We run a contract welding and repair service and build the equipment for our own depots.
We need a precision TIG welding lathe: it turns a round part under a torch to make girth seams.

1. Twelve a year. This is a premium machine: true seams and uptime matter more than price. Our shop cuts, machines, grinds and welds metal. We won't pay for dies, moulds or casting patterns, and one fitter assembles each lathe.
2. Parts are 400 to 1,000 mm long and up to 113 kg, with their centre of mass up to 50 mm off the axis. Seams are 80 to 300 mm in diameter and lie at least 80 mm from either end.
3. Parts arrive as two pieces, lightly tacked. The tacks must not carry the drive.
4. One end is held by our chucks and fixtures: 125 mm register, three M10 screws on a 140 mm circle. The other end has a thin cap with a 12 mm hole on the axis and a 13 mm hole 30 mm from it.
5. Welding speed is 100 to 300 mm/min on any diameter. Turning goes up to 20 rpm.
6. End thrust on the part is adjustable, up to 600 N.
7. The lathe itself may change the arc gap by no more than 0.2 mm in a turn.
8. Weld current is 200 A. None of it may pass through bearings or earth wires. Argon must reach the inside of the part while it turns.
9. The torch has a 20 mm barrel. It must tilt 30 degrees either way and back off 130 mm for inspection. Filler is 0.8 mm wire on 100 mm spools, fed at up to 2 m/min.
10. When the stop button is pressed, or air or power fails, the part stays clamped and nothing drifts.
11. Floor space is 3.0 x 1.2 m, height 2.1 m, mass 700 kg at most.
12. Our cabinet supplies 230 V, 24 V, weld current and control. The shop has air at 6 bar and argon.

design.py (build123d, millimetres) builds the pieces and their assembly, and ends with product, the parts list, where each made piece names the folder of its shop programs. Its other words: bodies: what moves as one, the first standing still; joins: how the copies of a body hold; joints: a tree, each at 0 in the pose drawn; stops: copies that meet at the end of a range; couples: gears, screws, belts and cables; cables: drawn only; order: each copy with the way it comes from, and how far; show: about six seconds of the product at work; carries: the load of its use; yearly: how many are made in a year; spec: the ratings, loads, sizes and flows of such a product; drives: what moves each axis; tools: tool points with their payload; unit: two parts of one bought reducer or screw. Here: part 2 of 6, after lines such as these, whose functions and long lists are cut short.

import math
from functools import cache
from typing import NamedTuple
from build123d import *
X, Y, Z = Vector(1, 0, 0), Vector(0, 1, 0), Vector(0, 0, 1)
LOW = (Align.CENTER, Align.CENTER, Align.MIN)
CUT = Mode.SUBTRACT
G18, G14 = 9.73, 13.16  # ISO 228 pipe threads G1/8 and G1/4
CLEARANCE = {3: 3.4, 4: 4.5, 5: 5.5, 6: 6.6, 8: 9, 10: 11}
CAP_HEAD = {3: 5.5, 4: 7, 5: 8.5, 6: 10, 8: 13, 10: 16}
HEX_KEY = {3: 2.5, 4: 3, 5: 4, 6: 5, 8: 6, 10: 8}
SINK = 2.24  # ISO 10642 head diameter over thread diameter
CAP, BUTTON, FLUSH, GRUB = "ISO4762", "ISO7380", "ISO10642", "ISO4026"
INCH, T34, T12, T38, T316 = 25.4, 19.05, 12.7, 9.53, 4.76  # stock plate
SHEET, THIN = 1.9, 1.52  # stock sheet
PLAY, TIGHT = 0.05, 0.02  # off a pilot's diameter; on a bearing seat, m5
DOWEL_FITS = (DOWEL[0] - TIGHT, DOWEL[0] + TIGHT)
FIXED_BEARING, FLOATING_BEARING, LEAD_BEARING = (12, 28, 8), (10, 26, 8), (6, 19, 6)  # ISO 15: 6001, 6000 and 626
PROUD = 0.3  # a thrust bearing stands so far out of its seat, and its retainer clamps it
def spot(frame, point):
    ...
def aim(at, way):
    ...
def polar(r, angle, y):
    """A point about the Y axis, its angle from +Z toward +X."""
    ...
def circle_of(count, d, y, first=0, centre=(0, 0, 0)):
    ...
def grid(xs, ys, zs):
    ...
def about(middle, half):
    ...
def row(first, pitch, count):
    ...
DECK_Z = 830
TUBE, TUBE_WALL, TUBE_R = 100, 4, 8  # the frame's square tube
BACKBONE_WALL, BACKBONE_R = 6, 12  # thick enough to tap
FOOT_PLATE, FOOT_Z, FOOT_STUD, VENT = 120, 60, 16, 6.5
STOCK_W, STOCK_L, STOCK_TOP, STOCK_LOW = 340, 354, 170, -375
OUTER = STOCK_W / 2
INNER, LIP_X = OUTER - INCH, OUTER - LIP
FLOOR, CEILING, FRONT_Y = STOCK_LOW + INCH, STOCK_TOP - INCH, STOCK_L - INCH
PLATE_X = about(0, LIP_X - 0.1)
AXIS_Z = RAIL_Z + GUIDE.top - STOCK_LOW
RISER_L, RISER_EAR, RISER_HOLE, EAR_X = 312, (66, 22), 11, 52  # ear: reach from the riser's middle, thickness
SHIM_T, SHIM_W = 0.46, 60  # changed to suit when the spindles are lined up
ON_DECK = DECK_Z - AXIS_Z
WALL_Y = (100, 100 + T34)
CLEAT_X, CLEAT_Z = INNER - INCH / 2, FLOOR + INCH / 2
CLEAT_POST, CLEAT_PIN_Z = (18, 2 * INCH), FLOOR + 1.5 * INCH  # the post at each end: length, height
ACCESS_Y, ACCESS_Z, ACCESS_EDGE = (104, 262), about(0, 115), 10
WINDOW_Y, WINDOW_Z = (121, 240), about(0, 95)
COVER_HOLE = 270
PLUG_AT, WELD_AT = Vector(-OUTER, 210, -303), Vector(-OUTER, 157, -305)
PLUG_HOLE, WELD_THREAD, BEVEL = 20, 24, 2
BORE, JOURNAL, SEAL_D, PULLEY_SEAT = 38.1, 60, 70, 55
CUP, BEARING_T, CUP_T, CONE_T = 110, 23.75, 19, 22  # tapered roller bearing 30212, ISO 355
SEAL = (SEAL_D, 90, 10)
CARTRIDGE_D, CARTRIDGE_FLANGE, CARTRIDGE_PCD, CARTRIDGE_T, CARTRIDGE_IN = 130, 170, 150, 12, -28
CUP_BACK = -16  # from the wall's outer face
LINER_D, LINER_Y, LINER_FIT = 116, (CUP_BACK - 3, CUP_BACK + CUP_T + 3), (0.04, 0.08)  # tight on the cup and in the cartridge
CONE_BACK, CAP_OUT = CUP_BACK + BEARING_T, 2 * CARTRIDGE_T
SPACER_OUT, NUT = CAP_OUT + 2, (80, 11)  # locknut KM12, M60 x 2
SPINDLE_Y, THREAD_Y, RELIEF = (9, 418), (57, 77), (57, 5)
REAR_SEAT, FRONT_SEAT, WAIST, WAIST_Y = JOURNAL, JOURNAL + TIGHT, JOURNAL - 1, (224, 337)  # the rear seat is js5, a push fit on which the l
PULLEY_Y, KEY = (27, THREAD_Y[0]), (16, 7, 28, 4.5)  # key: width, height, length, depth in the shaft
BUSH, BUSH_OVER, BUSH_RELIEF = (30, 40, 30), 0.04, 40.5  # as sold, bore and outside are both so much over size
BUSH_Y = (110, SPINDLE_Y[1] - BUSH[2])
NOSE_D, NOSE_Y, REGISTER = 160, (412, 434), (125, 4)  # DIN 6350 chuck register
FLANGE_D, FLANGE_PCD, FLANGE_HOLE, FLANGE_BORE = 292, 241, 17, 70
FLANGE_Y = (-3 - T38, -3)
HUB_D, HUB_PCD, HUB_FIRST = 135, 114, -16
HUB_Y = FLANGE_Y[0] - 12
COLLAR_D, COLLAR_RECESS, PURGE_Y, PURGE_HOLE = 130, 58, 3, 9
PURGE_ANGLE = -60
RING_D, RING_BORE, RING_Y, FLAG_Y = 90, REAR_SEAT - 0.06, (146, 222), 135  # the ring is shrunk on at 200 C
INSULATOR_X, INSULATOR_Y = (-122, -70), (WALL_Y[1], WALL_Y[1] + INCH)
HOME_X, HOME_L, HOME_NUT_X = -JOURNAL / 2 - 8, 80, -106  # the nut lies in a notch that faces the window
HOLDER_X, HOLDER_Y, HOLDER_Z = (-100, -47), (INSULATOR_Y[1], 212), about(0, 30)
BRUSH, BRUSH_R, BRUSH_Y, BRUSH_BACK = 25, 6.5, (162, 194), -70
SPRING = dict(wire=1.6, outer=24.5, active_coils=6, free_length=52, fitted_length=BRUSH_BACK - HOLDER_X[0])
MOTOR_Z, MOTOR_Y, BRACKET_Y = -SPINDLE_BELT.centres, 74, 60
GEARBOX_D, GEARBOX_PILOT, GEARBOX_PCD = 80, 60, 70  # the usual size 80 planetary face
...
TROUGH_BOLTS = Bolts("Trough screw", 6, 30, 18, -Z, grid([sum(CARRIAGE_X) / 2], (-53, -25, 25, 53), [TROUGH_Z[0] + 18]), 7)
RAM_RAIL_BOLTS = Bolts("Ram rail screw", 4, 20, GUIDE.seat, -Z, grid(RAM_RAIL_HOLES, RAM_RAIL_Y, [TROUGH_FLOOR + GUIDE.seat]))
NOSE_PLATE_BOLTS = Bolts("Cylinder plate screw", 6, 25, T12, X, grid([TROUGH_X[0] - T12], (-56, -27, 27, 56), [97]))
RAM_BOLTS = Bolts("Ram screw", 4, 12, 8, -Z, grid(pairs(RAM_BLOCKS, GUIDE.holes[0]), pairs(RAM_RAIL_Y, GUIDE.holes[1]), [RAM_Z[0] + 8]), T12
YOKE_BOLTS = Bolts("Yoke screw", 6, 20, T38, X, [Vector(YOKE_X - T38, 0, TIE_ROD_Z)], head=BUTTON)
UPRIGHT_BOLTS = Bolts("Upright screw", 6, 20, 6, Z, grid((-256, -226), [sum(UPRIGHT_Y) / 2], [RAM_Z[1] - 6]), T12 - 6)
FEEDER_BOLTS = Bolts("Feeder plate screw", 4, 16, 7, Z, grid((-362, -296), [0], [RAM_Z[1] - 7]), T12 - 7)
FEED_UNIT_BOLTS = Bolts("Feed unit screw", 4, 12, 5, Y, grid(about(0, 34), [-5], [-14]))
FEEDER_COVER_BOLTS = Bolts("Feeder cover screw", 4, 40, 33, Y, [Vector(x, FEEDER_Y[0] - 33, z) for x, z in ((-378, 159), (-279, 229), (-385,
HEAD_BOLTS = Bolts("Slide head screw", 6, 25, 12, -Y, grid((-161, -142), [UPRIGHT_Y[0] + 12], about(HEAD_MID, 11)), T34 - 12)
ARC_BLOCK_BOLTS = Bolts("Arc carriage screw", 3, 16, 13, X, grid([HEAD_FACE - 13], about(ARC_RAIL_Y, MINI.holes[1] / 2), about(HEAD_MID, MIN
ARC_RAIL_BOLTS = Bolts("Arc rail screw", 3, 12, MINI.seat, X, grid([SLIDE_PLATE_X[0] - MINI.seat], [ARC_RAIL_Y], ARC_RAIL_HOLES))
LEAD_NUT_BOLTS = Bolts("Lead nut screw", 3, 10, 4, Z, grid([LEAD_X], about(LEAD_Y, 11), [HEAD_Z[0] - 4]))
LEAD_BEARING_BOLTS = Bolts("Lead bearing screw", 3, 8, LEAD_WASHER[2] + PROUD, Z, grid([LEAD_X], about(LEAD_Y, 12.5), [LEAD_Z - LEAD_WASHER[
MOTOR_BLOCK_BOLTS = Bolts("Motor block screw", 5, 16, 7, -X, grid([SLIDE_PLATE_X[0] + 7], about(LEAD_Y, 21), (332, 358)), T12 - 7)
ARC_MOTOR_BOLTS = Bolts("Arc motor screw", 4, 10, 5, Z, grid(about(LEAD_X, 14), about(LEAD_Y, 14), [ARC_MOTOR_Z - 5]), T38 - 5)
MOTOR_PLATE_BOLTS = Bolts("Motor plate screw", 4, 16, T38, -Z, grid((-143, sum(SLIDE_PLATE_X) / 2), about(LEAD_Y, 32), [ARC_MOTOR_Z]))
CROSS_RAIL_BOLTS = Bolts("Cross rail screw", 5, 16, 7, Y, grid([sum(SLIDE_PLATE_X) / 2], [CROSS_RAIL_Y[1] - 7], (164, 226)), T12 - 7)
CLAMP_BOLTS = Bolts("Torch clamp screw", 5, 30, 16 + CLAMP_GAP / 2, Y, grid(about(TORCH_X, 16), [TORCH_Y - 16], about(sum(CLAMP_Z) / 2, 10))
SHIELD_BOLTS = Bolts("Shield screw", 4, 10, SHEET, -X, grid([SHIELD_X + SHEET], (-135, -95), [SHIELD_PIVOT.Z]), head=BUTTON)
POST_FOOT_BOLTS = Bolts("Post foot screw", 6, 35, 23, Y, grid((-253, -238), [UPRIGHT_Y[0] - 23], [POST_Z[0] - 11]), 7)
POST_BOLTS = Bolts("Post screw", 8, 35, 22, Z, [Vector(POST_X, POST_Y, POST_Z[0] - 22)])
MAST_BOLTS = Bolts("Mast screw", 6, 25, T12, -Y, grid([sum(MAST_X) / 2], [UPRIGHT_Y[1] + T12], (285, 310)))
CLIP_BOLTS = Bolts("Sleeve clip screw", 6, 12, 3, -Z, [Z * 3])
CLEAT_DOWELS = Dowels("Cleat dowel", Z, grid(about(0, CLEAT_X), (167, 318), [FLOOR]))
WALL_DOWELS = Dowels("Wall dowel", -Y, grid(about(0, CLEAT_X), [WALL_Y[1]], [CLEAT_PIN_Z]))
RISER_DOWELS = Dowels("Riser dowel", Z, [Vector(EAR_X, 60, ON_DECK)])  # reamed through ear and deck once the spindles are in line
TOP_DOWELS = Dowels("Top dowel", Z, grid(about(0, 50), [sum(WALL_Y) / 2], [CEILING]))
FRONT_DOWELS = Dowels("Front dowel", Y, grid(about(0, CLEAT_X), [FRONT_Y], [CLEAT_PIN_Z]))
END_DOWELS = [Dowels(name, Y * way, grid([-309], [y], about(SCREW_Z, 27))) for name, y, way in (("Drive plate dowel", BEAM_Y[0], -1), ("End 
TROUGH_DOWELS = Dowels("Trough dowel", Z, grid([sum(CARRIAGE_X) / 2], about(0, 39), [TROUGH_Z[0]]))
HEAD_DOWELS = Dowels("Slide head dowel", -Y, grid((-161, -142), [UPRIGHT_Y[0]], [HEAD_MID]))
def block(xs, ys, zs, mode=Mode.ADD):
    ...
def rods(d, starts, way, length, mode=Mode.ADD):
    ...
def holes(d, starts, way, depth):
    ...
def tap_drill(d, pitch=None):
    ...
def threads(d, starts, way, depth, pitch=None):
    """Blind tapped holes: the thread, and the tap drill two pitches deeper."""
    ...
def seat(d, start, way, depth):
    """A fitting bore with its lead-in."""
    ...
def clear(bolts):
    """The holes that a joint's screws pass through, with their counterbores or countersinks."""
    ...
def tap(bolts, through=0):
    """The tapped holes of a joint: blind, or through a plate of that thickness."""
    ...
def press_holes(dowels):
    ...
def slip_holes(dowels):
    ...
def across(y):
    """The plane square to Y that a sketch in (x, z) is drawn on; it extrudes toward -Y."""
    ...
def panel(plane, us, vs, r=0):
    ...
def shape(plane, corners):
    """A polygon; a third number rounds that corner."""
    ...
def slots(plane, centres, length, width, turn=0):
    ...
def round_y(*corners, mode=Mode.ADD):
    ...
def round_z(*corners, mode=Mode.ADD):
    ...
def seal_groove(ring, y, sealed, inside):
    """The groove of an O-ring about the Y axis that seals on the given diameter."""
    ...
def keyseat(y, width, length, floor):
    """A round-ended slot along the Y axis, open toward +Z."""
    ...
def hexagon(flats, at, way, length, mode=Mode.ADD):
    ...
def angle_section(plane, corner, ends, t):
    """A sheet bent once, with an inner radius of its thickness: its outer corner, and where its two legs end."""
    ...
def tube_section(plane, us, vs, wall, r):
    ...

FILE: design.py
def make_riser():
    # Carries the headstock at the height of the sliding stock; all its screws stand in the ear, outside the housing
    low, ys = ON_DECK + SHIM_T, about(0, RISER_L / 2)
    with BuildPart() as part:
        block(about(0, INCH), ys, (low, STOCK_LOW))
        block((INCH, RISER_EAR[0]), ys, (low, low + RISER_EAR[1]))
        for d, places in ((RISER_HOLE, RISER_BOLTS.seats), (JACK_BOLTS.d, JACK_BOLTS.seats), (DOWEL_FITS[1], RISER_DOWELS.places)):
            holes(d, [(p.X, p.Y, low) for p in places], Z, RISER_EAR[1])
        tap(HEADSTOCK_BOLTS._replace(seats=[s - RISERS[0].position for s in HEADSTOCK_BOLTS.seats if s.X > 0]))
    return part.part


def make_riser_shim():
    # A fork that slides in from outside, past its screw
    with BuildPart() as part:
        extrude(panel(Plane.XY, (-INCH, RISER_EAR[0]), about(0, SHIM_W / 2), 3), SHIM_T)
        extrude(slots(Plane.XY, [(-INCH, 0)], 2 * (INCH + EAR_X) + RISER_HOLE, RISER_HOLE), SHIM_T, mode=CUT)
    return part.part


def make_cylinder_foot():
    low, ear, half = DECK_Z - SLIDE_AXIS_Z, FOOT_BOLTS.seats[0].Z, 29
    with BuildPart() as part:
        extrude(shape(across(0), [(-50, low), (50, low), (50, ear), (half, ear, 7), (half, half, 6),
                                  (-half, half, 6), (-half, ear, 7), (-50, ear)]), T34)
        holes(CYLINDER_PILOT + 0.2, [(0, 0, 0)], -Y, T34)  # ISO 15552 pilot
        clear(SLIDE_BOLTS)
        clear(FOOT_BOLTS)
    return part.part


# ---------------------------------------------------------------- Stock housing
def make_base_plate():
    with BuildPart() as part:
        block(PLATE_X, (0, FRONT_Y), (STOCK_LOW, FLOOR))
        extrude(slots(Plane.XY.offset(STOCK_LOW), [(PORT_X[1], PORT_Y)], 66, 20), INCH, mode=CUT)  # for the air fittings
        extrude(panel(Plane.XY.offset(STOCK_LOW), about(0, FLOAT_POCKET[0] / 2), (FLOAT_Y - 6, FRONT_Y - 4), 7.5), FLOAT_POCKET[1], mode=CUT)
        holes(9, [PRESSURE_CABLE], -Z, INCH)
        for bolts in (BASE_BOLTS, LUG_BOLTS, PORT_BOLTS):
            clear(bolts)
        for bolts in (CLEAT_BOLTS, FRONT_BOLTS, EARTH_BOLTS.moved(STOCK_EARTH), VALVE_BOLTS.moved(VALVE_AT)):
            tap(bolts)
        press_holes(CLEAT_DOWELS)
    return part.part


def make_cleat():
    inward = Pos(-CLEAT_X, 0, 0)
    with BuildPart() as part:
        block(about(0, INCH / 2), (WALL_Y[1], FRONT_Y), (FLOOR, FLOOR + CLEAT_POST[1]))
        block(about(0, INCH / 2), (WALL_Y[1] + CLEAT_POST[0], FRONT_Y - CLEAT_POST[0]), (FLOOR + INCH, FLOOR + CLEAT_POST[1]), CUT)  # room for the sockets
        clear(CLEAT_BOLTS.moved(inward))
        clear(SIDE_BOLTS[1].moved(inward))
        tap(WALL_BOLTS.moved(inward))
        for dowels, fit in ((CLEAT_DOWELS, slip_holes), (WALL_DOWELS, press_holes), (FRONT_DOWELS, press_holes)):
            fit(dowels._replace(places=[spot(inward, p) for p in dowels.places]))
    return part.part


def side_plate(side):
    with BuildPart() as part:
        block((side * LIP_X, side * OUTER), (0, STOCK_L), (STOCK_LOW, STOCK_TOP))
        chamfer(part.edges().filter_by(Axis.Y).group_by(Axis.Z)[-1].sort_by(Axis.X)[-1 if side > 0 else 0], BEVEL)
        block((side * INNER, side * LIP_X), (0, FRONT_Y), (FLOOR, CEILING))
        for bolts in (SIDE_BOLTS[side > 0], FRONT_BOLTS, TOP_BOLTS, COVER_BOLTS):
            tap(bolts)
    return part.part


def make_plain_side():
    return side_plate(1)


def make_service_side():
    with BuildPart() as part:
        add(side_plate(-1))
        extrude(panel(Plane.YZ.offset(-OUTER), WINDOW_Y, WINDOW_Z, 12), INCH, mode=CUT)
        for bolts in (ACCESS_BOLTS, BAR_BOLTS, SOCKET_BOLTS):
            tap(bolts)
        holes(PLUG_HOLE, [PLUG_AT], X, INCH)
        holes(WELD_THREAD, [WELD_AT], X, INCH)  # M24 x 1.5 for the weld socket
    return part.part


def make_bearing_wall():
    with BuildPart() as part:
        block(about(0, INNER - 0.1), WALL_Y, (FLOOR, CEILING))
        seat(CARTRIDGE_D, Y * WALL_Y[0], Y, T34)
        extrude(slots(across(WALL_Y[1]), [(0, MOTOR_Z)], GEARBOX_D + 8 + TENSION, GEARBOX_D + 8, 90), T34, mode=CUT)
        holes(CABLE_HOLE, [CABLE_HOLE_AT], Y, T34)
        clear(WALL_BOLTS)
        for bolts in (CARTRIDGE_BOLTS.moved(REAR), BRACKET_BOLTS, INSULATOR_BOLTS):
            tap(bolts, T34)
        tap(TOP_BOLTS)
        tap(BOARD_BOLTS.moved(BOARD_AT))
        slip_holes(WALL_DOWELS)
        press_holes(TOP_DOWELS)
    return part.part


def make_front_plate():
    with BuildPart() as part:
        block(PLATE_X, (FRONT_Y, STOCK_L), (STOCK_LOW, STOCK_TOP))
        seat(CARTRIDGE_D, Y * STOCK_L, -Y, INCH)
        clear(FRONT_BOLTS)
        tap(CARTRIDGE_BOLTS.moved(FRONT))
        slip_holes(FRONT_DOWELS)
    return part.part


def make_top_plate():
    with BuildPart() as part:
        block(PLATE_X, (0, FRONT_Y), (CEILING, STOCK_TOP))
        clear(TOP_BOLTS)
        slip_holes(TOP_DOWELS)
        tap(COVER_BOLTS)
    return part.part


def make_end_cover():
    with BuildPart() as part:
        extrude(panel(across(0), about(0, OUTER), (STOCK_LOW, STOCK_TOP), 3), SHEET)
        holes(COVER_HOLE, [(0, 0, 0)], -Y, SHEET)
        clear(COVER_BOLTS)
    return part.part


def make_access_cover():
    with BuildPart() as part:
        extrude(panel(Plane.YZ.offset(-OUTER), ACCESS_Y, ACCESS_Z, 6), -SHEET)
        clear(ACCESS_BOLTS)
    return part.part


def make_rod_lug():
    with BuildPart() as part:
        block(about(0, 30), LUG_Y, (STOCK_LOW - 24, STOCK_LOW))
        tap(LUG_BOLTS)
        holes(ROD_M, [(0, LUG_Y[0], SLIDE_AXIS_Z - AXIS_Z)], Y, INCH)  # M12 x 1.25 for the floating joint
    return part.part


def make_port_block():
    with BuildPart() as part:
        block(about(PORT_X[1], 50), (0, PORT_BLOCK_L), (PORT_Z - 11, STOCK_LOW))
        holes(G18, grid(PORT_X, [0], [PORT_Z]), Y, 8)
        holes(tap_drill(G18), grid(PORT_X, [0], [PORT_Z]), Y, PORT_Y + 5)
        holes(tap_drill(G18), [(PORT_X[0], 0, PORT_Z)], Y, PORT_BLOCK_L)  # the clamping side runs on to the pressure switch
        holes(G18, [(PORT_X[0], PORT_BLOCK_L, PORT_Z)], -Y, 8)
        threads(6, grid(PORT_X, [PORT_Y], [STOCK_LOW]), -Z, 6)
        tap(PORT_BOLTS)
    return part.part


def make_motor_bracket():
    centre, ear = Vector(0, 0, MOTOR_Z), BRACKET_BOLTS.seats[0].Y + BRACKET_BOLTS.washer
    with BuildPart() as part:
        extrude(panel(across(WALL_Y[0]), about(0, BRACKET[0] / 2), about(MOTOR_Z, BRACKET[1] / 2), 6), WALL_Y[0] - ear)
        block(about(0, BRACKET[2] / 2), (BRACKET_Y, ear), about(MOTOR_Z, BRACKET[1] / 2))
        holes(GEARBOX_D + 3, [centre + Y * MOTOR_Y], Y, WALL_Y[0] - MOTOR_Y)
        seat(GEARBOX_PILOT, centre + Y * MOTOR_Y, -Y, 4)  # the gearbox's pilot
        holes(40, [centre + Y * MOTOR_Y], -Y, MOTOR_Y - BRACKET_Y)
        clear(GEARBOX_BOLTS.moved(SPINDLE_MOTOR))
        extrude(slots(across(WALL_Y[0]), [(s.X, s.Z) for s in BRACKET_BOLTS.seats], CLEARANCE[8] + TENSION, CLEARANCE[8], 90), WALL_Y[0] - ear, mode=CUT)
    return part.part


# ---------------------------------------------------------------- Spindle
def make_cartridge():
    with BuildPart() as part:
        round_y((JOURNAL + 2, CARTRIDGE_IN), (CARTRIDGE_D - PLAY, CARTRIDGE_IN, 1), (CARTRIDGE_D - PLAY, 0), (CARTRIDGE_FLANGE, 0, 0.5),
                (CARTRIDGE_FLANGE, CARTRIDGE_T, 0.5), (LINER_D, CARTRIDGE_T, 1), (LINER_D, LINER_Y[0]), (CUP - 12, LINER_Y[0]),
                (CUP - 12, CARTRIDGE_IN + 4), (JOURNAL + 2, CARTRIDGE_IN + 4))
        clear(CARTRIDGE_BOLTS)
    return part.part


def make_bearing_liner():
    """Insulates the cup from the housing, so that no weld current passes the rollers, the guides or the earth wires."""
    bore, d = CUP - LINER_FIT[0], LINER_D + LINER_FIT[1]
    with BuildPart() as part:
        round_y((CUP - 12, LINER_Y[0]), (d, LINER_Y[0], 0.8), (d, LINER_Y[1]), (bore, LINER_Y[1], 0.8), (bore, CUP_BACK), (CUP - 12, CUP_BACK))
    return part.part


def make_bearing_cap():
    floor, pilot = CAP_OUT - SEAL[2], LINER_Y[1] + 0.15  # the pilot shuts the liner in, clear of the cup
    with BuildPart() as part:
        round_y((CUP - 8, pilot), (LINER_D - PLAY, pilot, 0.5), (LINER_D - PLAY, CARTRIDGE_T), (CARTRIDGE_FLANGE, CARTRIDGE_T, 0.5),
                (CARTRIDGE_FLANGE, CAP_OUT, 1), (SEAL[1], CAP_OUT, 1), (SEAL[1], floor), (SEAL_D + 6, floor),
                (SEAL_D + 6, CARTRIDGE_T), (CUP - 8, CARTRIDGE_T))
        clear(CARTRIDGE_BOLTS)
    return part.part


def make_spindle():
    shoulder, relief_end, bush_end = STOCK_L + CONE_BACK, THREAD_Y[1] + RELIEF[1], BUSH_Y[0] + BUSH[2]
    with BuildPart() as part:
        round_y((BUSH_RELIEF, SPINDLE_Y[0]), (PULLEY_SEAT - 0.03, SPINDLE_Y[0], 0.5), (PULLEY_SEAT - 0.03, THREAD_Y[0]), (JOURNAL, THREAD_Y[0], 1.4),
                (JOURNAL, THREAD_Y[1]), (RELIEF[0], THREAD_Y[1]), (RELIEF[0], relief_end), (REAR_SEAT, relief_end), (REAR_SEAT, WAIST_Y[0]), (WAIST, WAIST_Y[0] + 2),
                (WAIST, WAIST_Y[1] - 2), (FRONT_SEAT, WAIST_Y[1]), (FRONT_SEAT, shoulder), (SEAL_D, shoulder), (SEAL_D, SPINDLE_Y[1], 1), (BUSH[1], SPINDLE_Y[1], 0.5),
                (BUSH[1], BUSH_Y[1]), (BORE, BUSH_Y[1]), (BORE, bush_end), (BUSH[1], bush_end), (BUSH[1], BUSH_Y[0]), (BUSH_RELIEF, BUSH_Y[0] - 1))
        keyseat(sum(PULLEY_Y) / 2, KEY[0], KEY[2], PULLEY_SEAT / 2 - KEY[3])
        keyseat(QUILL_KEY_Y, *KEY_HEAD[:3])
        keyseat(QUILL_KEY_Y, *BLADE)
        tap(KEY_BOLTS, JOURNAL / 2)
        tap(NOSE_BOLTS)
        tap(COLLAR_BOLTS)
        holes(FLAG_BOLTS.d, [Y * FLAG_Y], Z, JOURNAL)  # M6 for the flag screw
    return part.part


def make_seal_spacer():
    with BuildPart() as part:
        round_y((JOURNAL + PLAY, CONE_BACK, 0.5), (SEAL_D, CONE_BACK, 0.5), (SEAL_D, SPACER_OUT, 1), (JOURNAL + PLAY, SPACER_OUT, 0.5))
    return part.part


def make_nose_plate():
    front = NOSE_Y[1] + REGISTER[1]
    with BuildPart() as part:
        round_y((SEAL_D + PLAY, NOSE_Y[0], 0.5), (NOSE_D, NOSE_Y[0], 1), (NOSE_D, NOSE_Y[1], 1), (REGISTER[0] - PLAY, NOSE_Y[1]),
                (REGISTER[0] - PLAY, front, 0.5), (BORE, front, 0.5), (BORE, SPINDLE_Y[1]), (SEAL_D + PLAY, SPINDLE_Y[1]))
        clear(NOSE_BOLTS)
        tap(CHUCK_BOLTS, NOSE_Y[1] - NOSE_Y[0])
        tap(BRAID_BOLTS.moved(BRAID_LUGS[0]))
    return part.part


def make_collar():
    boss, recess, port = FLANGE_Y[1] - 5, COLLAR_BOLTS.seats[0].Y, polar(COLLAR_D / 2, PURGE_ANGLE, PURGE_Y)
    with BuildPart() as part:
        round_y((COLLAR_RECESS, boss), (FLANGE_BORE - PLAY, boss, 0.5), (FLANGE_BORE - PLAY, FLANGE_Y[1]), (COLLAR_D, FLANGE_Y[1], 0.5), (COLLAR_D, PULLEY_Y[0], 1),
                (PULLEY_SEAT, PULLEY_Y[0], 0.5), (PULLEY_SEAT, SPINDLE_Y[0]), (BORE, SPINDLE_Y[0]), (BORE, recess), (COLLAR_RECESS, recess))
        clear(COLLAR_BOLTS)
        tap(HUB_BOLTS, PULLEY_Y[0] - FLANGE_Y[1])
        holes(PURGE_HOLE, [port], -polar(1, PURGE_ANGLE, 0), COLLAR_D / 2)  # the purge tube passes through to the gland
    return part.part


def make_flange():
    with BuildPart() as part:
        round_y((FLANGE_BORE, FLANGE_Y[0], 0.5), (FLANGE_D, FLANGE_Y[0], 1), (FLANGE_D, FLANGE_Y[1], 0.5), (FLANGE_BORE, FLANGE_Y[1], 0.5))
        holes(FLANGE_HOLE, circle_of(4, FLANGE_PCD, FLANGE_Y[0]), Y, T38)
        holes(6, [polar(FLANGE_PCD / 2, PURGE_ANGLE, FLANGE_Y[0])], Y, T38)  # M6 for the purge fittings
        clear(FLANGE_BOLTS)
    return part.part


def make_hub():
    spigot = FLANGE_Y[0] + 3.5
    with BuildPart() as part:
        round_y((CYLINDER_PILOT, HUB_Y, 0.5), (HUB_D, HUB_Y, 1.5), (HUB_D, FLANGE_Y[0], 0.5), (FLANGE_BORE - PLAY, FLANGE_Y[0]),
                (FLANGE_BORE - PLAY, spigot, 0.5), (CYLINDER_PILOT, spigot))
        clear(HUB_BOLTS)
        clear(CYLINDER_BOLTS)
    return part.part


def make_union_adapter():
    large, small, recess = ADAPTER_D
    with BuildPart() as part:
        round_y((CYLINDER_PILOT, CYLINDER_END, 0.5), (large, CYLINDER_END, 1), (large, ADAPTER_STEP, 1.5), (small, ADAPTER_STEP), (small, ADAPTER_Y, 1),
                (recess, ADAPTER_Y, 0.5), (recess, ADAPTER_SEAT), (CYLINDER_PILOT, ADAPTER_SEAT))
        clear(ADAPTER_BOLTS)
        tap(ROTOR_BOLTS)
    return part.part


def make_quill():
    # Ground from thick tube, M12 x 1.25 at both ends; the centre's socket is ground true to the outside
    (tail, tail_end), (flats, flats_l), floor = QUILL_TAIL, QUILL_FLATS, QUILL_Y[1] - SOCKET[1]
    with BuildPart() as part:
        round_y((QUILL_BORE, QUILL_Y[0]), (tail, QUILL_Y[0], 1), (tail, tail_end), (QUILL_D - 2, tail_end), (QUILL_D, tail_end + 3), (QUILL_D, QUILL_Y[1], 0.5),
                (SOCKET[0], QUILL_Y[1], 0.8), (SOCKET[0], floor), (QUILL_BORE, floor))
        threads(ROD_M, [Y * QUILL_Y[0]], Y, ROD_DEPTH, ROD_PITCH)
        threads(ROD_M, [Y * floor], -Y, ROD_DEPTH, ROD_PITCH)
        keyseat(*QUILL_SLOT, BLADE[2])
        for side in (1, -1):
            block(about(0, QUILL_D / 2), (QUILL_Y[1] - flats_l, QUILL_Y[1]), (side * flats / 2, side * QUILL_D), CUT)
        holes(4.5, [Y * GAS_Y], Z, tail)  # purge gas
    return part.part


def make_quill_key():
    """Its blade stands in the spindle's wall and slides in the quill's keyway."""
    (width, length, floor), under = BLADE, KEY_HEAD[2]
    with BuildPart() as part:
        extrude(slots(Plane.XY.offset(under), [(0, QUILL_KEY_Y)], KEY_HEAD[1] - 0.4, KEY_HEAD[0] - 0.4, 90), KEY_HEAD[3])
        extrude(slots(Plane.XY.offset(under), [(0, QUILL_KEY_Y)], length - 0.2, width - TIGHT, 90), floor + 0.3 - under)
        clear(KEY_BOLTS)
    return part.part


def make_gas_gland():
    """Leads the purge gas into the quill's tail between two O-rings, apart from the bushes and the cylinder's air."""
    (rod, tail, quill), (near, far), port = GLAND_BORES, GLAND_Y, (0, PURGE_Y, GLAND_PORT)
    with BuildPart() as part:
        round_y((rod, near), (BORE - PLAY, near, 0.5), (BORE - PLAY, far, 0.5), (quill, far, 0.8), (quill, GLAND_STEP), (tail, GLAND_STEP), (tail, GLAND_FLOOR), (rod, GLAND_FLOOR))
        seal_groove(ROD_SEAL, GLAND_SEAL_Y[0], CYLINDER_ROD, True)
        seal_groove(QUILL_SEAL, GLAND_SEAL_Y[1], QUILL_D, True)
        holes(PURGE_HOLE, [port], Z, 3)  # a flat for the fitting's gasket
        holes(5, [port], -Z, GLAND_PORT - tail / 2 + 0.3)
    return part.part


def make_driver():
    """Its channel takes the quill's flats, and the centre's shoulder clamps it; its pin turns the work."""
    width, length, thickness = DRIVER
    with BuildPart() as part:
        extrude(panel(across(DRIVER_Y[1]), about(0, width / 2), about(0, length / 2), 12), thickness)
        block(about(0, width / 2), (DRIVER_Y[0], QUILL_Y[1]), about(0, (QUILL_FLATS[0] + PLAY) / 2), CUT)
        holes(SOCKET[0] + 0.5, [Y * DRIVER_Y[0]], Y, thickness)
        holes(DRIVER_PIN[0] - TIGHT, [(0, DRIVER_Y[0], DRIVER_R)], Y, thickness)
        tap(BRAID_BOLTS.moved(BRAID_LUGS[1]), thickness)
    return part.part


def make_centre():
    # A hardened 60 degree centre on a ground shank, drilled for purge gas
    (wide, narrow), (shank, shank_end), (stud, relief) = CENTRE_BORES, CENTRE_SHANK, CENTRE_STUD
    with BuildPart() as part:
        round_y((wide, stud), (ROD_M, stud, 1), (ROD_M, relief), (ROD_M - 2, relief), (ROD_M - 2, shank_end), (shank, shank_end, 0.5), (shank, 0), (CENTRE_D, 0, 0.5),
                (CENTRE_D, CENTRE_L - CENTRE_CONE), (CENTRE_TIP, CENTRE_L), (narrow, CENTRE_L), (narrow, 0), (wide, 0))
        seal_groove(CENTRE_SEAL, CENTRE_SEAL_Y, SOCKET[0], False)
        holes(narrow, [(CENTRE_D / 2, (CENTRE_L - CENTRE_CONE) / 2, 0)], -X, 6)  # for a hook spanner
    return part.part


def make_return_ring():
    with BuildPart() as part:
        round_y((RING_BORE, RING_Y[0], 0.5), (RING_D, RING_Y[0], 1), (RING_D, RING_Y[1], 1), (RING_BORE, RING_Y[1], 0.5))
    return part.part


def make_insulator():
    with BuildPart() as part:
        block(INSULATOR_X, INSULATOR_Y, about(0, 44))
        extrude(panel(across(INSULATOR_Y[1]), (INSULATOR_X[0] - 20, HOME_NUT_X), about(0, 22), 7.5), INCH, mode=CUT)
        clear(INSULATOR_BOLTS)
        clear(HOLDER_BOLTS)
        holes(12, [(INSULATOR_X[1], FLAG_Y, 0)], -X, 20)  # M12 x 1 for the home sensor
        holes(13, [(INSULATOR_X[0], FLAG_Y, 0)], X, INSULATOR_X[1] - INSULATOR_X[0] - 20)
    return part.part


def make_brush_holder():
    with BuildPart() as part:
        block(HOLDER_X, HOLDER_Y, HOLDER_Z)
        for y in BRUSH_Y:
            extrude(panel(Plane.YZ.offset(HOLDER_X[0]), about(y, BRUSH / 2), about(0, BRUSH / 2), BRUSH_R), HOLDER_X[1] - HOLDER_X[0], mode=CUT)
        tap(HOLDER_BOLTS)
        tap(BRUSH_BOLTS)
    return part.part

def make_brush_cap():
    with BuildPart() as part:
        extrude(panel(Plane.YZ.offset(HOLDER_X[0]), about(sum(BRUSH_Y) / 2, 31), about(0, 32), 4), -T316)
        holes(7, grid([HOLDER_X[0]], BRUSH_Y, [0]), -X, T316)  # for the brushes' pigtails
        clear(BRUSH_BOLTS)
    return part.part


def coil_spring(spring):
    with BuildPart() as part:
        Cylinder(spring["outer"] / 2, spring["fitted_length"], align=LOW)
        Hole(spring["outer"] / 2 - spring["wire"])
    return part.part


def make_brush_spring():
    return coil_spring(SPRING)


def make_torque_pipe():
    """Brings purge gas to the union and keeps its body from turning; it also props the side bar both ways."""
    union = -UNION[0] / 2
    shoulder = union - PIPE_NUT - 3
    with BuildPart() as part:
        round_z((PIPE_BORE, PIPE_END), (PIPE_SPIGOT, PIPE_END, 0.5), (PIPE_SPIGOT, PIPE_FLOAT - OUTER), (PIPE_D, PIPE_FLOAT - OUTER, 0.5), (PIPE_D, shoulder, 0.5),
                (G14, shoulder), (G14, union + 10, 0.7), (PIPE_BORE, union + 10))
        holes(10, [(0, 0, PIPE_END)], Z, 12)  # M10 x 1 for the gas fitting
    return part.part


def make_side_bar():
    """Of laminate, so that the union doesn't join the spindle to the housing."""
    with BuildPart() as part:
        extrude(panel(Plane.YZ.offset(BAR_X), BAR_Y, about(0, BAR_H / 2), 3), T38)
        holes(PIPE_SPIGOT + 0.5, [(BAR_X, UNION_PORTS[1], 0)], X, T38)  # the pipe floats in it
        clear(BAR_BOLTS)
        tap(REGULATOR_BOLTS, T38)
    return part.part


def make_regulator_bracket():
    centre, half = REGULATOR_AT, 27
    with BuildPart() as part:
        extrude(angle_section(across(centre.Y + half), (BAR_X, centre.Z), (centre.X, -22), BRACKET_T), 2 * half)
        rods(2 * half, [centre], -Z, BRACKET_T)
        holes(42.5, [centre], -Z, BRACKET_T)
        clear(REGULATOR_BOLTS)
    return part.part


def make_junction_board():
    with BuildPart() as part:
        Box(*BOARD, BOARD_T, align=LOW)
        holes(3.2, BOARD_BOLTS.seats, -Z, BOARD_T)
    return part.part


# ---------------------------------------------------------------- Columns and beam
def make_column_foot():
    with BuildPart() as part:
        block(COLUMN_FOOT_X, COLUMN_PLATE_Y, (0, COLUMN_FOOT_T))
        clear(COLUMN_BOLTS)
    return part.part


def make_column_tube():
    with BuildPart() as part:
        extrude(tube_section(Plane.XY.offset(COLUMN_FOOT_T), about(COLUMN_X, COLUMN[0] / 2), about(0, COLUMN[1] / 2), COLUMN[2], TUBE_R),
                COLUMN_H - COLUMN_HEAD_T - COLUMN_FOOT_T)
        holes(VENT, [(COLUMN_X - COLUMN[0] / 2, 0, COLUMN_H / 2)], X, COLUMN[2])  # vent for welding
    return part.part


def make_gusset():
    x, z = COLUMN_X + COLUMN[0] / 2, COLUMN_FOOT_T
    with BuildPart() as part:
        extrude(shape(across(T12 / 2), [(x + 10, z), (x + GUSSET[0], z), (x + GUSSET[0], z + 12), (x + 12, z + GUSSET[1]), (x, z + GUSSET[1]), (x, z + 10)]), T12)
    return part.part


def make_column_head():
    with BuildPart() as part:
        block(COLUMN_HEAD_X, COLUMN_PLATE_Y, (COLUMN_H - COLUMN_HEAD_T, COLUMN_H))
        clear(BEAM_BOLTS)
    return part.part


def make_beam():
    with BuildPart() as part:
        block(BEAM_X, BEAM_Y, BEAM_Z)
        block((BEAM_X[1] - CHANNEL[0], BEAM_X[1]), BEAM_Y, about(SCREW_Z, CHANNEL[1] / 2), CUT)
        for bolts in (BEAM_RAIL_BOLTS, *END_BOLTS, BEAM_COVER_BOLTS, BOARD_BOLTS.moved(BEAM_BOARD_AT), EARTH_BOLTS.moved(BEAM_EARTH),
                      *[BEAM_BOLTS.moved(BEAM.inverse() * c) for c in COLUMNS]):
            tap(bolts)
        for dowels in END_DOWELS:
            press_holes(dowels)
        holes(8, [(at.X, at.Y, BEAM_Z[0]) for at in LIMIT_HOLES], Z, SCREW_Z - BEAM_Z[0])  # M8 x 1 for the limit switches
        threads(6, [COVER_STAY], X, 12)
    return part.part


def buffer_hole(y):
    holes(6, [(BUFFER_X, y, BUFFER_Z)], Y, T34)


def make_drive_plate():
    motor, screw = (FEED_MOTOR_X, SCREW_Z), Vector(SCREW_X, DRIVE_Y[0], SCREW_Z)
    with BuildPart() as part:
        extrude(panel(across(DRIVE_Y[1]), DRIVE_X, DRIVE_Z, 3), T34)
        seat(FIXED_BEARING[1], screw, Y, SCREW_Y[0] - DRIVE_Y[0])  # two 6001 bearings
        holes(SCREW_RELIEF, [screw], Y, T34)
        extrude(slots(across(DRIVE_Y[1]), [motor], 50, 47), DRIVE_Y[1] - FEED_MOTOR_Y, mode=CUT)
        extrude(slots(across(DRIVE_Y[1]), [motor], FEED_PILOT + 3, FEED_PILOT + 0.2), T34, mode=CUT)
        extrude(slots(across(DRIVE_Y[1]), [(s.X, s.Z) for s in FEED_MOTOR_BOLTS.moved(FEED_MOTOR).seats], 7, 4.5), T34, mode=CUT)  # to tighten the belt
        clear(END_BOLTS[0])
        slip_holes(END_DOWELS[0])
        for bolts in (RETAINER_BOLTS, BELT_COVER_BOLTS, MOTOR_COVER_BOLTS, GUARD_BOLTS):
            tap(bolts)
        buffer_hole(DRIVE_Y[0])
    return part.part


def make_end_plate():
    with BuildPart() as part:
        extrude(panel(across(BEAM_Y[1] + T34), (BEAM_X[0], DRIVE_X[1]), BEAM_Z, 3), T34)
        seat(FLOATING_BEARING[1], (SCREW_X, BEAM_Y[1], SCREW_Z), Y, SCREW_Y[1] - BEAM_Y[1] + FLOATING_BEARING[2] + 0.3)  # the 6000 bearing floats in it
        holes(FLOATING_BEARING[1] - 4, [(SCREW_X, BEAM_Y[1], SCREW_Z)], Y, T34)
        clear(END_BOLTS[1])
        slip_holes(END_DOWELS[1])
        tap(GUARD_BOLTS)
        buffer_hole(BEAM_Y[1])
    return part.part


def make_bearing_retainer():
    with BuildPart() as part:
        extrude(panel(across(FIXED_Y), about(SCREW_X, 22), about(SCREW_Z, 22), 4), BRACKET_T)
        holes(SCREW_RELIEF, [(SCREW_X, FIXED_Y, SCREW_Z)], -Y, BRACKET_T)
        clear(RETAINER_BOLTS)
    return part.part


def make_belt_cover():
    with BuildPart() as part:
        extrude(panel(across(DRIVE_Y[0]), BELT_COVER_X, DRIVE_Z, 3), DRIVE_Y[0] - BELT_COVER_Y)
        extrude(panel(across(DRIVE_Y[0]), (BELT_COVER_X[0] + 6, BELT_COVER_X[1] - 5), about(SCREW_Z, 39), 30), DRIVE_Y[0] - BELT_COVER_Y - 4, mode=CUT)
        clear(BELT_COVER_BOLTS)
    return part.part


def make_motor_cover():
    with BuildPart() as part:
        extrude(angle_section(across(MOTOR_COVER_END), (DRIVE_X[0] - THIN, DRIVE_Z[1] + THIN), (BEAM_X[0] - 1, DRIVE_Z[0] + 1), THIN), MOTOR_COVER_END - DRIVE_Y[0])
        clear(MOTOR_COVER_BOLTS)
        clear(STAY_BOLTS)
    return part.part


def make_beam_cover():
    with BuildPart() as part:
        extrude(angle_section(across(BEAM_Y[1]), (BEAM_COVER_X[0] - THIN, BEAM_Z[1] + THIN), (BEAM_COVER_X[1], BEAM_Z[1] - 10), THIN), BEAM_Y[1] - BEAM_Y[0])
        clear(BEAM_COVER_BOLTS)
    return part.part


def make_beam_guard():
    # Shuts off the ball screw, the rails and the buffers from the operator and from spatter
    with BuildPart() as part:
        extrude(angle_section(across(GUARD_Y[1]), (DRIVE_X[1] + THIN, GUARD_Z[0]), (BEAM_X[1] + 1, GUARD_Z[1]), THIN), GUARD_Y[1] - GUARD_Y[0])
        clear(GUARD_BOLTS)
    return part.part


# ---------------------------------------------------------------- Carriage and retract slide
def make_nut_bracket():
    with BuildPart() as part:
        block((SCREW_X - 22, CARRIAGE_X[0]), about(0, NUT_HALF), NUT_Z)
        seat(BALL_NUT_D, (SCREW_X, -NUT_HALF, SCREW_Z), Y, 2 * NUT_HALF)
        tap(NUT_BOLTS)
        tap(NUT_BRACKET_BOLTS)
    return part.part


def make_carriage_plate():
    half, low, wing, neck = CARRIAGE_HALF, BEAM_Z[0] - 3, GUARD_Z[1] + 2, TROUGH_Y[1]
    with BuildPart() as part:
        extrude(shape(Plane.YZ.offset(CARRIAGE_X[0]), [(-half, low, 4), (half, low, 4), (half, wing, 4), (neck, wing, 8), (neck, TROUGH_Z[0]),
                                                       (-neck, TROUGH_Z[0]), (-neck, wing, 8), (-half, wing, 4)]), T34)
        clear(CARRIAGE_BOLTS)
        clear(NUT_BRACKET_BOLTS)
        tap(TROUGH_BOLTS)
        press_holes(TROUGH_DOWELS)
    return part.part


def make_trough():
    with BuildPart() as part:
        block(TROUGH_X, TROUGH_Y, TROUGH_Z)
        block(TROUGH_X, about(0, TROUGH_Y[1] - 6), (TROUGH_FLOOR, TROUGH_Z[1]), CUT)
        block(TROUGH_X, about(0, 17), (RETRACT_Z - 20, TROUGH_FLOOR), CUT)  # room for the cylinder
        holes(17, grid(AIR_HOLES_X, [0], [TROUGH_Z[0]]), Z, 20)  # for its air lines
        holes(8, RAM_SWITCHES, Y, TROUGH_Y[1] - RAM_SWITCHES[0].Y)  # M8 x 1
        clear(TROUGH_BOLTS)
        slip_holes(TROUGH_DOWELS)
        tap(RAM_RAIL_BOLTS)
        tap(NOSE_PLATE_BOLTS)
    return part.part


def make_cylinder_plate():
    with BuildPart() as part:
        block((TROUGH_X[0] - T12, TROUGH_X[0]), TROUGH_Y, TROUGH_Z)
        holes(22.5, [(TROUGH_X[0], 0, RETRACT_Z)], -X, T12)  # ISO 6432 nose, M22 x 1.5
        clear(NOSE_PLATE_BOLTS)
    return part.part


def make_ram():
    with BuildPart() as part:
        extrude(panel(Plane.XY.offset(RAM_Z[0]), RAM_X, TROUGH_Y, 3), T12)
        for bolts in (RAM_BOLTS, UPRIGHT_BOLTS, FEEDER_BOLTS):
            clear(bolts)
        threads(6, [(RAM_X[0], 0, TIE_ROD_Z)], X, 14)
        tap(CLIP_BOLTS.moved(LEAD_CLIP), T12)
    return part.part


def make_tie_rod():
    length = RAM_X[0] - YOKE_X
    with BuildPart() as part:
        round_z((0, 0), (TIE_ROD_D, 0, 0.5), (TIE_ROD_D, length, 0.5), (4.6, length), (4.6, length + 2), (6, length + 2), (6, length + 12, 0.7), (0, length + 12))
        threads(6, [(0, 0, 0)], Z, 13)
    return part.part


def make_yoke():
    with BuildPart() as part:
        extrude(panel(Plane.YZ.offset(YOKE_X), about(0, 11), (RETRACT_Z - 11, TIE_ROD_Z + 8), 5), -T38)
        holes(CLEARANCE[RETRACT_ROD[0]], [(YOKE_X, 0, RETRACT_Z)], -X, T38)
        clear(YOKE_BOLTS)
    return part.part


def make_upright():
    with BuildPart() as part:
        extrude(shape(across(UPRIGHT_Y[1]), UPRIGHT_OUTLINE), T34)
        clear(HEAD_BOLTS)
        press_holes(HEAD_DOWELS)
        tap(UPRIGHT_BOLTS)
        tap(POST_FOOT_BOLTS, T34)
        tap(MAST_BOLTS, T34)
        holes(SPOOL_PIN[2], [SPOOL_AT], -Y, T34)  # M12 for the spool's pin
        holes(CLIP_BOLTS.d, [CLIP_AT], -Y, T34)
    return part.part


def make_feeder_plate():
    """Of acetal, so that the filler wire doesn't join the weld pool to earth."""
    with BuildPart() as part:
        extrude(shape(across(FEEDER_Y[1]), FEEDER_OUTLINE), T38)
        holes(41, [FEEDER_AT.position], Y, T38)
        tap(FEEDER_BOLTS)
        tap(FEED_UNIT_BOLTS.moved(FEEDER_AT), T38)
        tap(FEEDER_COVER_BOLTS, T38)
    return part.part


def make_feeder_cover():
    depth, wire = FEEDER_Y[0] - FEEDER_COVER_Y, spot(FEEDER_AT, Z * WIRE_Z)
    with BuildPart() as part:
        extrude(shape(across(FEEDER_Y[0]), [(x, max(z, RAM_Z[1] + 0.5), 2) for x, z in FEEDER_OUTLINE]), depth)
        extrude(shape(across(FEEDER_Y[0]), FEEDER_POCKET), depth - 4, mode=CUT)
        extrude(slots(across(FEEDER_Y[0]), [(wire.X, wire.Z)], 160, 8, FEEDER_LEAN), 4 - WIRE_Y, mode=CUT)  # it lifts off over the threaded wire
        clear(FEEDER_COVER_BOLTS)
    return part.part


def make_spool_drag_spring():
    return coil_spring(DRAG_SPRING)


def make_post_foot():
    with BuildPart() as part:
        block((-262, -200), (UPRIGHT_Y[0] - 30, UPRIGHT_Y[0]), (POST_Z[0] - POST_BOLTS.grip, POST_Z[0]))
        clear(POST_FOOT_BOLTS)
        clear(POST_BOLTS)
    return part.part


def make_post():
    length = POST_Z[1] - POST_Z[0]
    with BuildPart() as part:
        round_z((0, 0), (POST_D, 0, 0.5), (POST_D, length, 0.5), (0, length))
        threads(8, [(0, 0, 0)], Z, 16)
        threads(8, [(0, 0, length)], -Z, 16)
    return part.part


def make_cable_mast():
    with BuildPart() as part:
        extrude(shape(across(UPRIGHT_Y[1] + T12), [(MAST_X[0], MAST_Z[0]), (MAST_X[1], MAST_Z[0]), (MAST_X[1], MAST_Z[1], 12), (MAST_X[0], MAST_Z[1], 3)]), T12)
        clear(MAST_BOLTS)
        holes(6.6, grid([sum(MAST_X) / 2], [UPRIGHT_Y[1]], row(390, 60, 3)), Y, T12)  # for cable ties
    return part.part


# ---------------------------------------------------------------- Arc slide and torch holder
def make_slide_head():
    back, neck, nose = HEAD_FACE - 20, LEAD_Y - 16, LEAD_X + 14
    with BuildPart() as part:
        extrude(shape(Plane.XY.offset(HEAD_Z[0]), [(back, SLIDE_PLATE_Y[0]), (HEAD_FACE, SLIDE_PLATE_Y[0]), (HEAD_FACE, neck + 2, 7), (nose, neck + 2), (nose, UPRIGHT_Y[0]),
                                                   (-170, UPRIGHT_Y[0]), (-170, neck + 6), (back, neck + 6, 7)]), HEAD_Z[1] - HEAD_Z[0])
        seat(LEAD_NUT_D, (LEAD_X, LEAD_Y, HEAD_Z[0]), Z, 22)
        holes(11, [(LEAD_X, LEAD_Y, HEAD_Z[0])], Z, HEAD_Z[1] - HEAD_Z[0])
        holes(DOWEL_FITS[0], [HEAD_PIN], -Y, TRAVEL_PIN_IN + 1)
        holes(8, [(back, ARC_SENSOR_Y, HEAD_MID)], X, HEAD_FACE - back)  # M8 x 1 for the limit switch
        clear(ARC_BLOCK_BOLTS)
        tap(HEAD_BOLTS)
        slip_holes(HEAD_DOWELS)
        tap(LEAD_NUT_BOLTS)
    return part.part


def make_slide_plate():
    with BuildPart() as part:
        block(SLIDE_PLATE_X, SLIDE_PLATE_Y, SLIDE_PLATE_Z)
        holes(ARC_LIMIT_HOLE, grid([SLIDE_PLATE_X[0]], [ARC_SENSOR_Y], [HEAD_MID - stop - math.copysign(ARC_LIMIT_HOLE / 2, stop) for stop in ARC_TRAVEL]), X, T12)  # the limit switch drops out over these
        holes(DOWEL_FITS[0], [PLATE_PIN], X, T12)
        clear(MOTOR_BLOCK_BOLTS)
        tap(ARC_RAIL_BOLTS, T12)
        tap(MOTOR_PLATE_BOLTS)
        tap(CROSS_RAIL_BOLTS)
    return part.part


def make_motor_block():
    low = Vector(LEAD_X, LEAD_Y, LEAD_Z + PROUD)
    with BuildPart() as part:
        block(MOTOR_BLOCK_X, MOTOR_BLOCK_Y, MOTOR_BLOCK_Z)
        extrude(panel(Plane.XY.offset(MOTOR_BLOCK_Z[0]), LEAD_RECESS_X, LEAD_RECESS_Y, 7), low.Z - MOTOR_BLOCK_Z[0], mode=CUT)
        seat(LEAD_BEARING[1], low, Z, LEAD_BEARING[2] - PROUD)  # 626 bearing
        holes(16.5, [low], Z, 12)
        holes(24.5, [low + Z * 12], Z, MOTOR_BLOCK_Z[1] - low.Z - 12)
        holes(9, grid([MOTOR_BLOCK_X[0]], [LEAD_Y], COUPLING_SCREWS), X, LEAD_X - MOTOR_BLOCK_X[0])  # for the coupling's key
        tap(LEAD_BEARING_BOLTS)
        tap(MOTOR_BLOCK_BOLTS)
        tap(MOTOR_PLATE_BOLTS)
    return part.part


def make_motor_plate():
    with BuildPart() as part:
        block((MOTOR_BLOCK_X[0], SLIDE_PLATE_X[1]), MOTOR_BLOCK_Y, (SLIDE_PLATE_Z[1], ARC_MOTOR_Z))
        seat(ARC_PILOT, (LEAD_X, LEAD_Y, ARC_MOTOR_Z), -Z, T38)  # the motor's pilot
        clear(ARC_MOTOR_BOLTS)
        clear(MOTOR_PLATE_BOLTS)
    return part.part


def make_cross_rail():
    ends = [x + stop for x, stop in zip(CROSS_PIN_X, CROSS_TRAVEL)]
    with BuildPart() as part:
        extrude(shape(across(CROSS_RAIL_Y[1]), CROSS_RAIL_OUTLINE), T12)
        extrude(slots(across(CROSS_RAIL_Y[1]), [(sum(ends) / 2, CROSS_Z)], ends[1] - ends[0] + CROSS_PIN[0] + PLAY, CROSS_PIN[0] + PLAY), T12, mode=CUT)
        clear(CROSS_RAIL_BOLTS)
    return part.part


def stop_slot(pivot, angle, travel):
    """The arc in which a stop pin runs, about -Y from the pin's place."""
    play = math.degrees((STOP_SLOT[0] - STOP_PIN[0]) / 2 / STOP_R)
    with BuildSketch(across(ARM_Y[0])) as sketch:
        with BuildLine() as arc:
            CenterArc((pivot.X, pivot.Z), STOP_R, angle + travel[0] + play, travel[1] - travel[0] - 2 * play)
        SlotArc(arc.wire(), STOP_SLOT[0])
    return sketch.sketch


STOP_PINS = [Vector(p.X, 0, p.Z) + polar(STOP_R, 90 - angle, CLAMP_Y) for p, angle in zip((PIVOT, SHIELD_PIVOT), STOP_ANGLES)]


def stop_pin_hole(at):
    holes(DOWEL_FITS[0], [at], -Y, STOP_PIN[1] - STOP_PIN[2] - THIN + 2)


def make_swivel_arm():
    with BuildPart() as part:
        extrude(shape(across(ARM_Y[1]), ARM_OUTLINE), T12)
        for pivot, d, angle, lean, travel in zip((PIVOT, SHIELD_PIVOT), PIVOT_HOLES, STOP_ANGLES, (0, SHIELD_LEAN), (TILT, SHIELD_SWING)):
            holes(d, [pivot], -Y, T12)
            extrude(stop_slot(pivot, angle + lean, travel), -STOP_SLOT[1], mode=CUT)
        holes(6, [CROSS_KNOB], -Y, 2 * T12)  # M6, as the tilt's pivot
        holes(CROSS_PIN[0] - TIGHT, grid(CROSS_PIN_X, [ARM_Y[1]], [CROSS_Z]), -Y, T12)
    return part.part


def make_friction_washer():
    with BuildPart() as part:
        round_y((PIVOT_HOLES[1], 0), (WASHER_D, 0), (WASHER_D, THIN), (PIVOT_HOLES[1], THIN))
    return part.part


def clamp_half(ys):
    with BuildPart() as part:
        block(CLAMP_X, ys, CLAMP_Z)
        holes(TORCH_D, [(TORCH_X, TORCH_Y, CLAMP_Z[0])], Z, CLAMP_Z[1] - CLAMP_Z[0])
    return part.part


def make_torch_clamp():
    ys, pivot = (TORCH_Y + CLAMP_GAP / 2, CLAMP_Y), Vector(PIVOT.X, CLAMP_Y, PIVOT.Z)
    with BuildPart() as part:
        add(clamp_half(ys))
        block(about(PIVOT.X, CLAMP_LOBE), ys, (PIVOT.Z - CLAMP_LOBE, CLAMP_Z[1]))
        holes(6.2, [pivot], -Y, ys[1] - ys[0])
        stop_pin_hole(STOP_PINS[0])
        tap(CLAMP_BOLTS, ys[1] - ys[0])
    return part.part


def make_clamp_cap():
    with BuildPart() as part:
        add(clamp_half((CLAMP_BOLTS.seats[0].Y, TORCH_Y - CLAMP_GAP / 2)))
        clear(CLAMP_BOLTS)
    return part.part


def make_shield_bar():
    with BuildPart() as part:
        block((SHIELD_PIVOT.X - STOP_R - 6, SHIELD_X), SHIELD_Y, about(SHIELD_PIVOT.Z, SHIELD_BAR / 2))
        threads(6, [(SHIELD_PIVOT.X, CLAMP_Y, SHIELD_PIVOT.Z)], -Y, 13)
        stop_pin_hole(STOP_PINS[1])
        tap(SHIELD_BOLTS)
    return part.part


def make_shield_frame():
    face = Plane.YZ.offset(SHIELD_X)
    with BuildPart() as part:
        extrude(panel(face, SHIELD_Y, SHIELD_Z, 3), SHEET)
        extrude(panel(face, (SHIELD_Y[0] + 8, SHIELD_Y[1] - 8), (SHIELD_Z[0] + 8, SHIELD_Z[1] - 22), 2), SHEET, mode=CUT)
        clear(SHIELD_BOLTS)
    return part.part


# ---------------------------------------------------------------- Bought: fasteners and bearings
@cache
def make_screw(head, d, length):
    shank = [(0, -length), (d, -length, min(0.12 * d, 0.6))]
    top = {CAP: d, BUTTON: 0.55 * d}.get(head, 0)
    with BuildPart() as part:
        if head == CAP:
            round_z(*shank, (d, 0), (CAP_HEAD[d], 0), (CAP_HEAD[d], top, 0.09 * d), (0, top))
        elif head == BUTTON:
            round_z(*shank, (d, 0), (1.9 * d, 0), (1.9 * d, 0.08 * d), (1.7 * d, 0.23 * d), (1.3 * d, 0.42 * d), (0.8 * d, top), (0, top))
        elif head == FLUSH:
            round_z(*shank, (d, (1 - SINK) * d / 2), (SINK * d, 0), (0, 0))
        else:
            round_z(*shank, (d, 0), (0, 0))
        hexagon({CAP: HEX_KEY[d], GRUB: d / 2}.get(head, HEX_KEY[d] * 0.8), (0, 0, top), -Z, (0.55 if head == CAP else 0.35) * d, CUT)
    return part.part


def make_nut(d, flats, height):
    with BuildPart() as part:
        hexagon(flats, (0, 0, 0), Z, height)
        holes(d, [(0, 0, 0)], Z, height)
    return part.part


def make_sleeve(bore, d, length):
    """Washers, spacers, bushes and round nuts."""
    with BuildPart() as part:
        Cylinder(d / 2, length, align=LOW)
        holes(bore, [(0, 0, 0)], Z, length)
    return part.part


def make_circlip():
    with BuildPart() as part:
        add(make_sleeve(9.6, 13.2, 1))
        rods(3.6, grid([6.6], about(0, 2.6), [0]), Z, 1)
        holes(9.6, [Z * 0], Z, 1)
        holes(1.5, grid([6.6], about(0, 2.6), [0]), Z, 1)
        block((0, 9), about(0, 0.9), (0, 1), CUT)
    return part.part


def make_bush(bore, d, length):
    with BuildPart() as part:
        round_z((bore, 0, 0.4), (d, 0, 0.6), (d, length, 0.6), (bore, length, 0.4))
    return part.part


def make_pin(d, length):
    """Dowels and plain motor shafts."""
    with BuildPart() as part:
        round_z((0, 0), (d, 0, 0.3), (d, length, 0.3), (0, length))
    return part.part


def make_o_ring(bore, cord):
    with BuildPart() as part:
        Torus((bore + cord) / 2, cord / 2)
    return part.part


def make_ball_bearing(bore, d, width):
    return make_sleeve(bore, bore + 0.32 * (d - bore), width), make_sleeve(bore + 0.35 * (d - bore), d, width)


def make_bearing_cup():
    with BuildPart() as part:
        round_y((91, 0), (CUP, 0, 1.5), (CUP, CUP_T), (101.1, CUP_T))
    return part.part


def make_bearing_cone():
    """The inner ring with its 19 rollers."""
    with BuildPart() as part:
        round_y((JOURNAL, BEARING_T - CONE_T), (72.8, BEARING_T - CONE_T), (72.8, 4.5), (70.2, 4.5), (76.2, 19.6), (84, 19.6), (84, BEARING_T), (JOURNAL, BEARING_T, 1.5))
        with Locations(*[Rot(0, 360 * k / 19, 0) * aim((0, 3.5, 40.2), polar(math.tan(math.radians(13.1)), 0, 1)) for k in range(19)]):
            Cone(5.6, 6.07, 15, align=LOW)
    return part.part


def make_lip_seal():
    bore, d, width = SEAL
    with BuildPart() as part:
        round_y((bore, 2), (bore + 3, 2), (bore + 5, width - 3), (d - 4, width - 3), (d - 4, 0), (d, 0), (d, width), (bore + 2, width), (bore, 3))
    return part.part


def make_locknut():
    with BuildPart() as part:
        round_y((JOURNAL, 0), (73, 0), (NUT[0], 2), (NUT[0], NUT[1]), (JOURNAL, NUT[1]))
        with Locations(*[Rot(0, a, 0) * Pos(0, NUT[1] / 2, NUT[0] / 2) for a in row(0, 90, 4)]):
            Box(7, NUT[1], 6, mode=CUT)
    return part.part

def make_key():
    with BuildPart() as part:
        extrude(slots(Plane.XY, [(0, 0)], KEY[2], KEY[0], 90), KEY[1])
    return part.part


def make_levelling_foot():
    with BuildPart() as part:
        round_z((0, 0), (80, 0), (80, 5), (30, 19), (13, 19), (13, 26), (16, 26), (16, 115, 1), (0, 115))
        hexagon(24, (0, 0, 26), Z, 9)
    return part.part


def make_tube_plug():
    inside = about(0, TUBE / 2 - BACKBONE_WALL + 0.04)
    with BuildPart() as part:
        extrude(panel(Plane.XY, about(0, TUBE / 2), about(0, TUBE / 2), BACKBONE_R), 5)
        extrude(tube_section(Plane.XY, inside, inside, 2.5, BACKBONE_R - BACKBONE_WALL + 0.04), -20)
    return part.part


def make_buffer():
    with BuildPart() as part:
        round_z((0, -16), (6, -16), (6, 0), (20, 0), (20, BUFFER, 2), (0, BUFFER))
    return part.part


def make_star_knob(stud):
    with BuildPart() as part:
        round_z((0, -stud), (6, -stud, 0.6), (6, 0), (12, 0), (12, 10), (32, 12), (32, 21, 2), (0, 21))
        with PolarLocations(19, 7):
            Cylinder(5.5, 22, align=LOW, mode=CUT)
    return part.part


def make_shoulder_screw(d, length, thread, reach, head, height):
    with BuildPart() as part:
        round_z((0, -reach), (thread, -reach, 0.7), (thread, 0), (d - TIGHT, 0), (d - TIGHT, length), (head, length), (head, length + height, 0.7), (0, length + height))
        hexagon(d / 2, (0, 0, length + height), -Z, 0.6 * height, CUT)
    return part.part


def make_disc_stack(d, bore, t, count, height):
    """Disc springs that face each other in turn, as fitted."""
    step = height / count
    with BuildPart() as part:
        for k in range(count):
            inner, outer = (k * step + (step - t) * lift for lift in ((1, 0), (0, 1))[k % 2])
            round_z((bore, inner), (bore + 1, inner), (d - 1, outer), (d, outer), (d, outer + t), (d - 1, outer + t), (bore + 1, inner + t), (bore, inner + t))
    return part.part
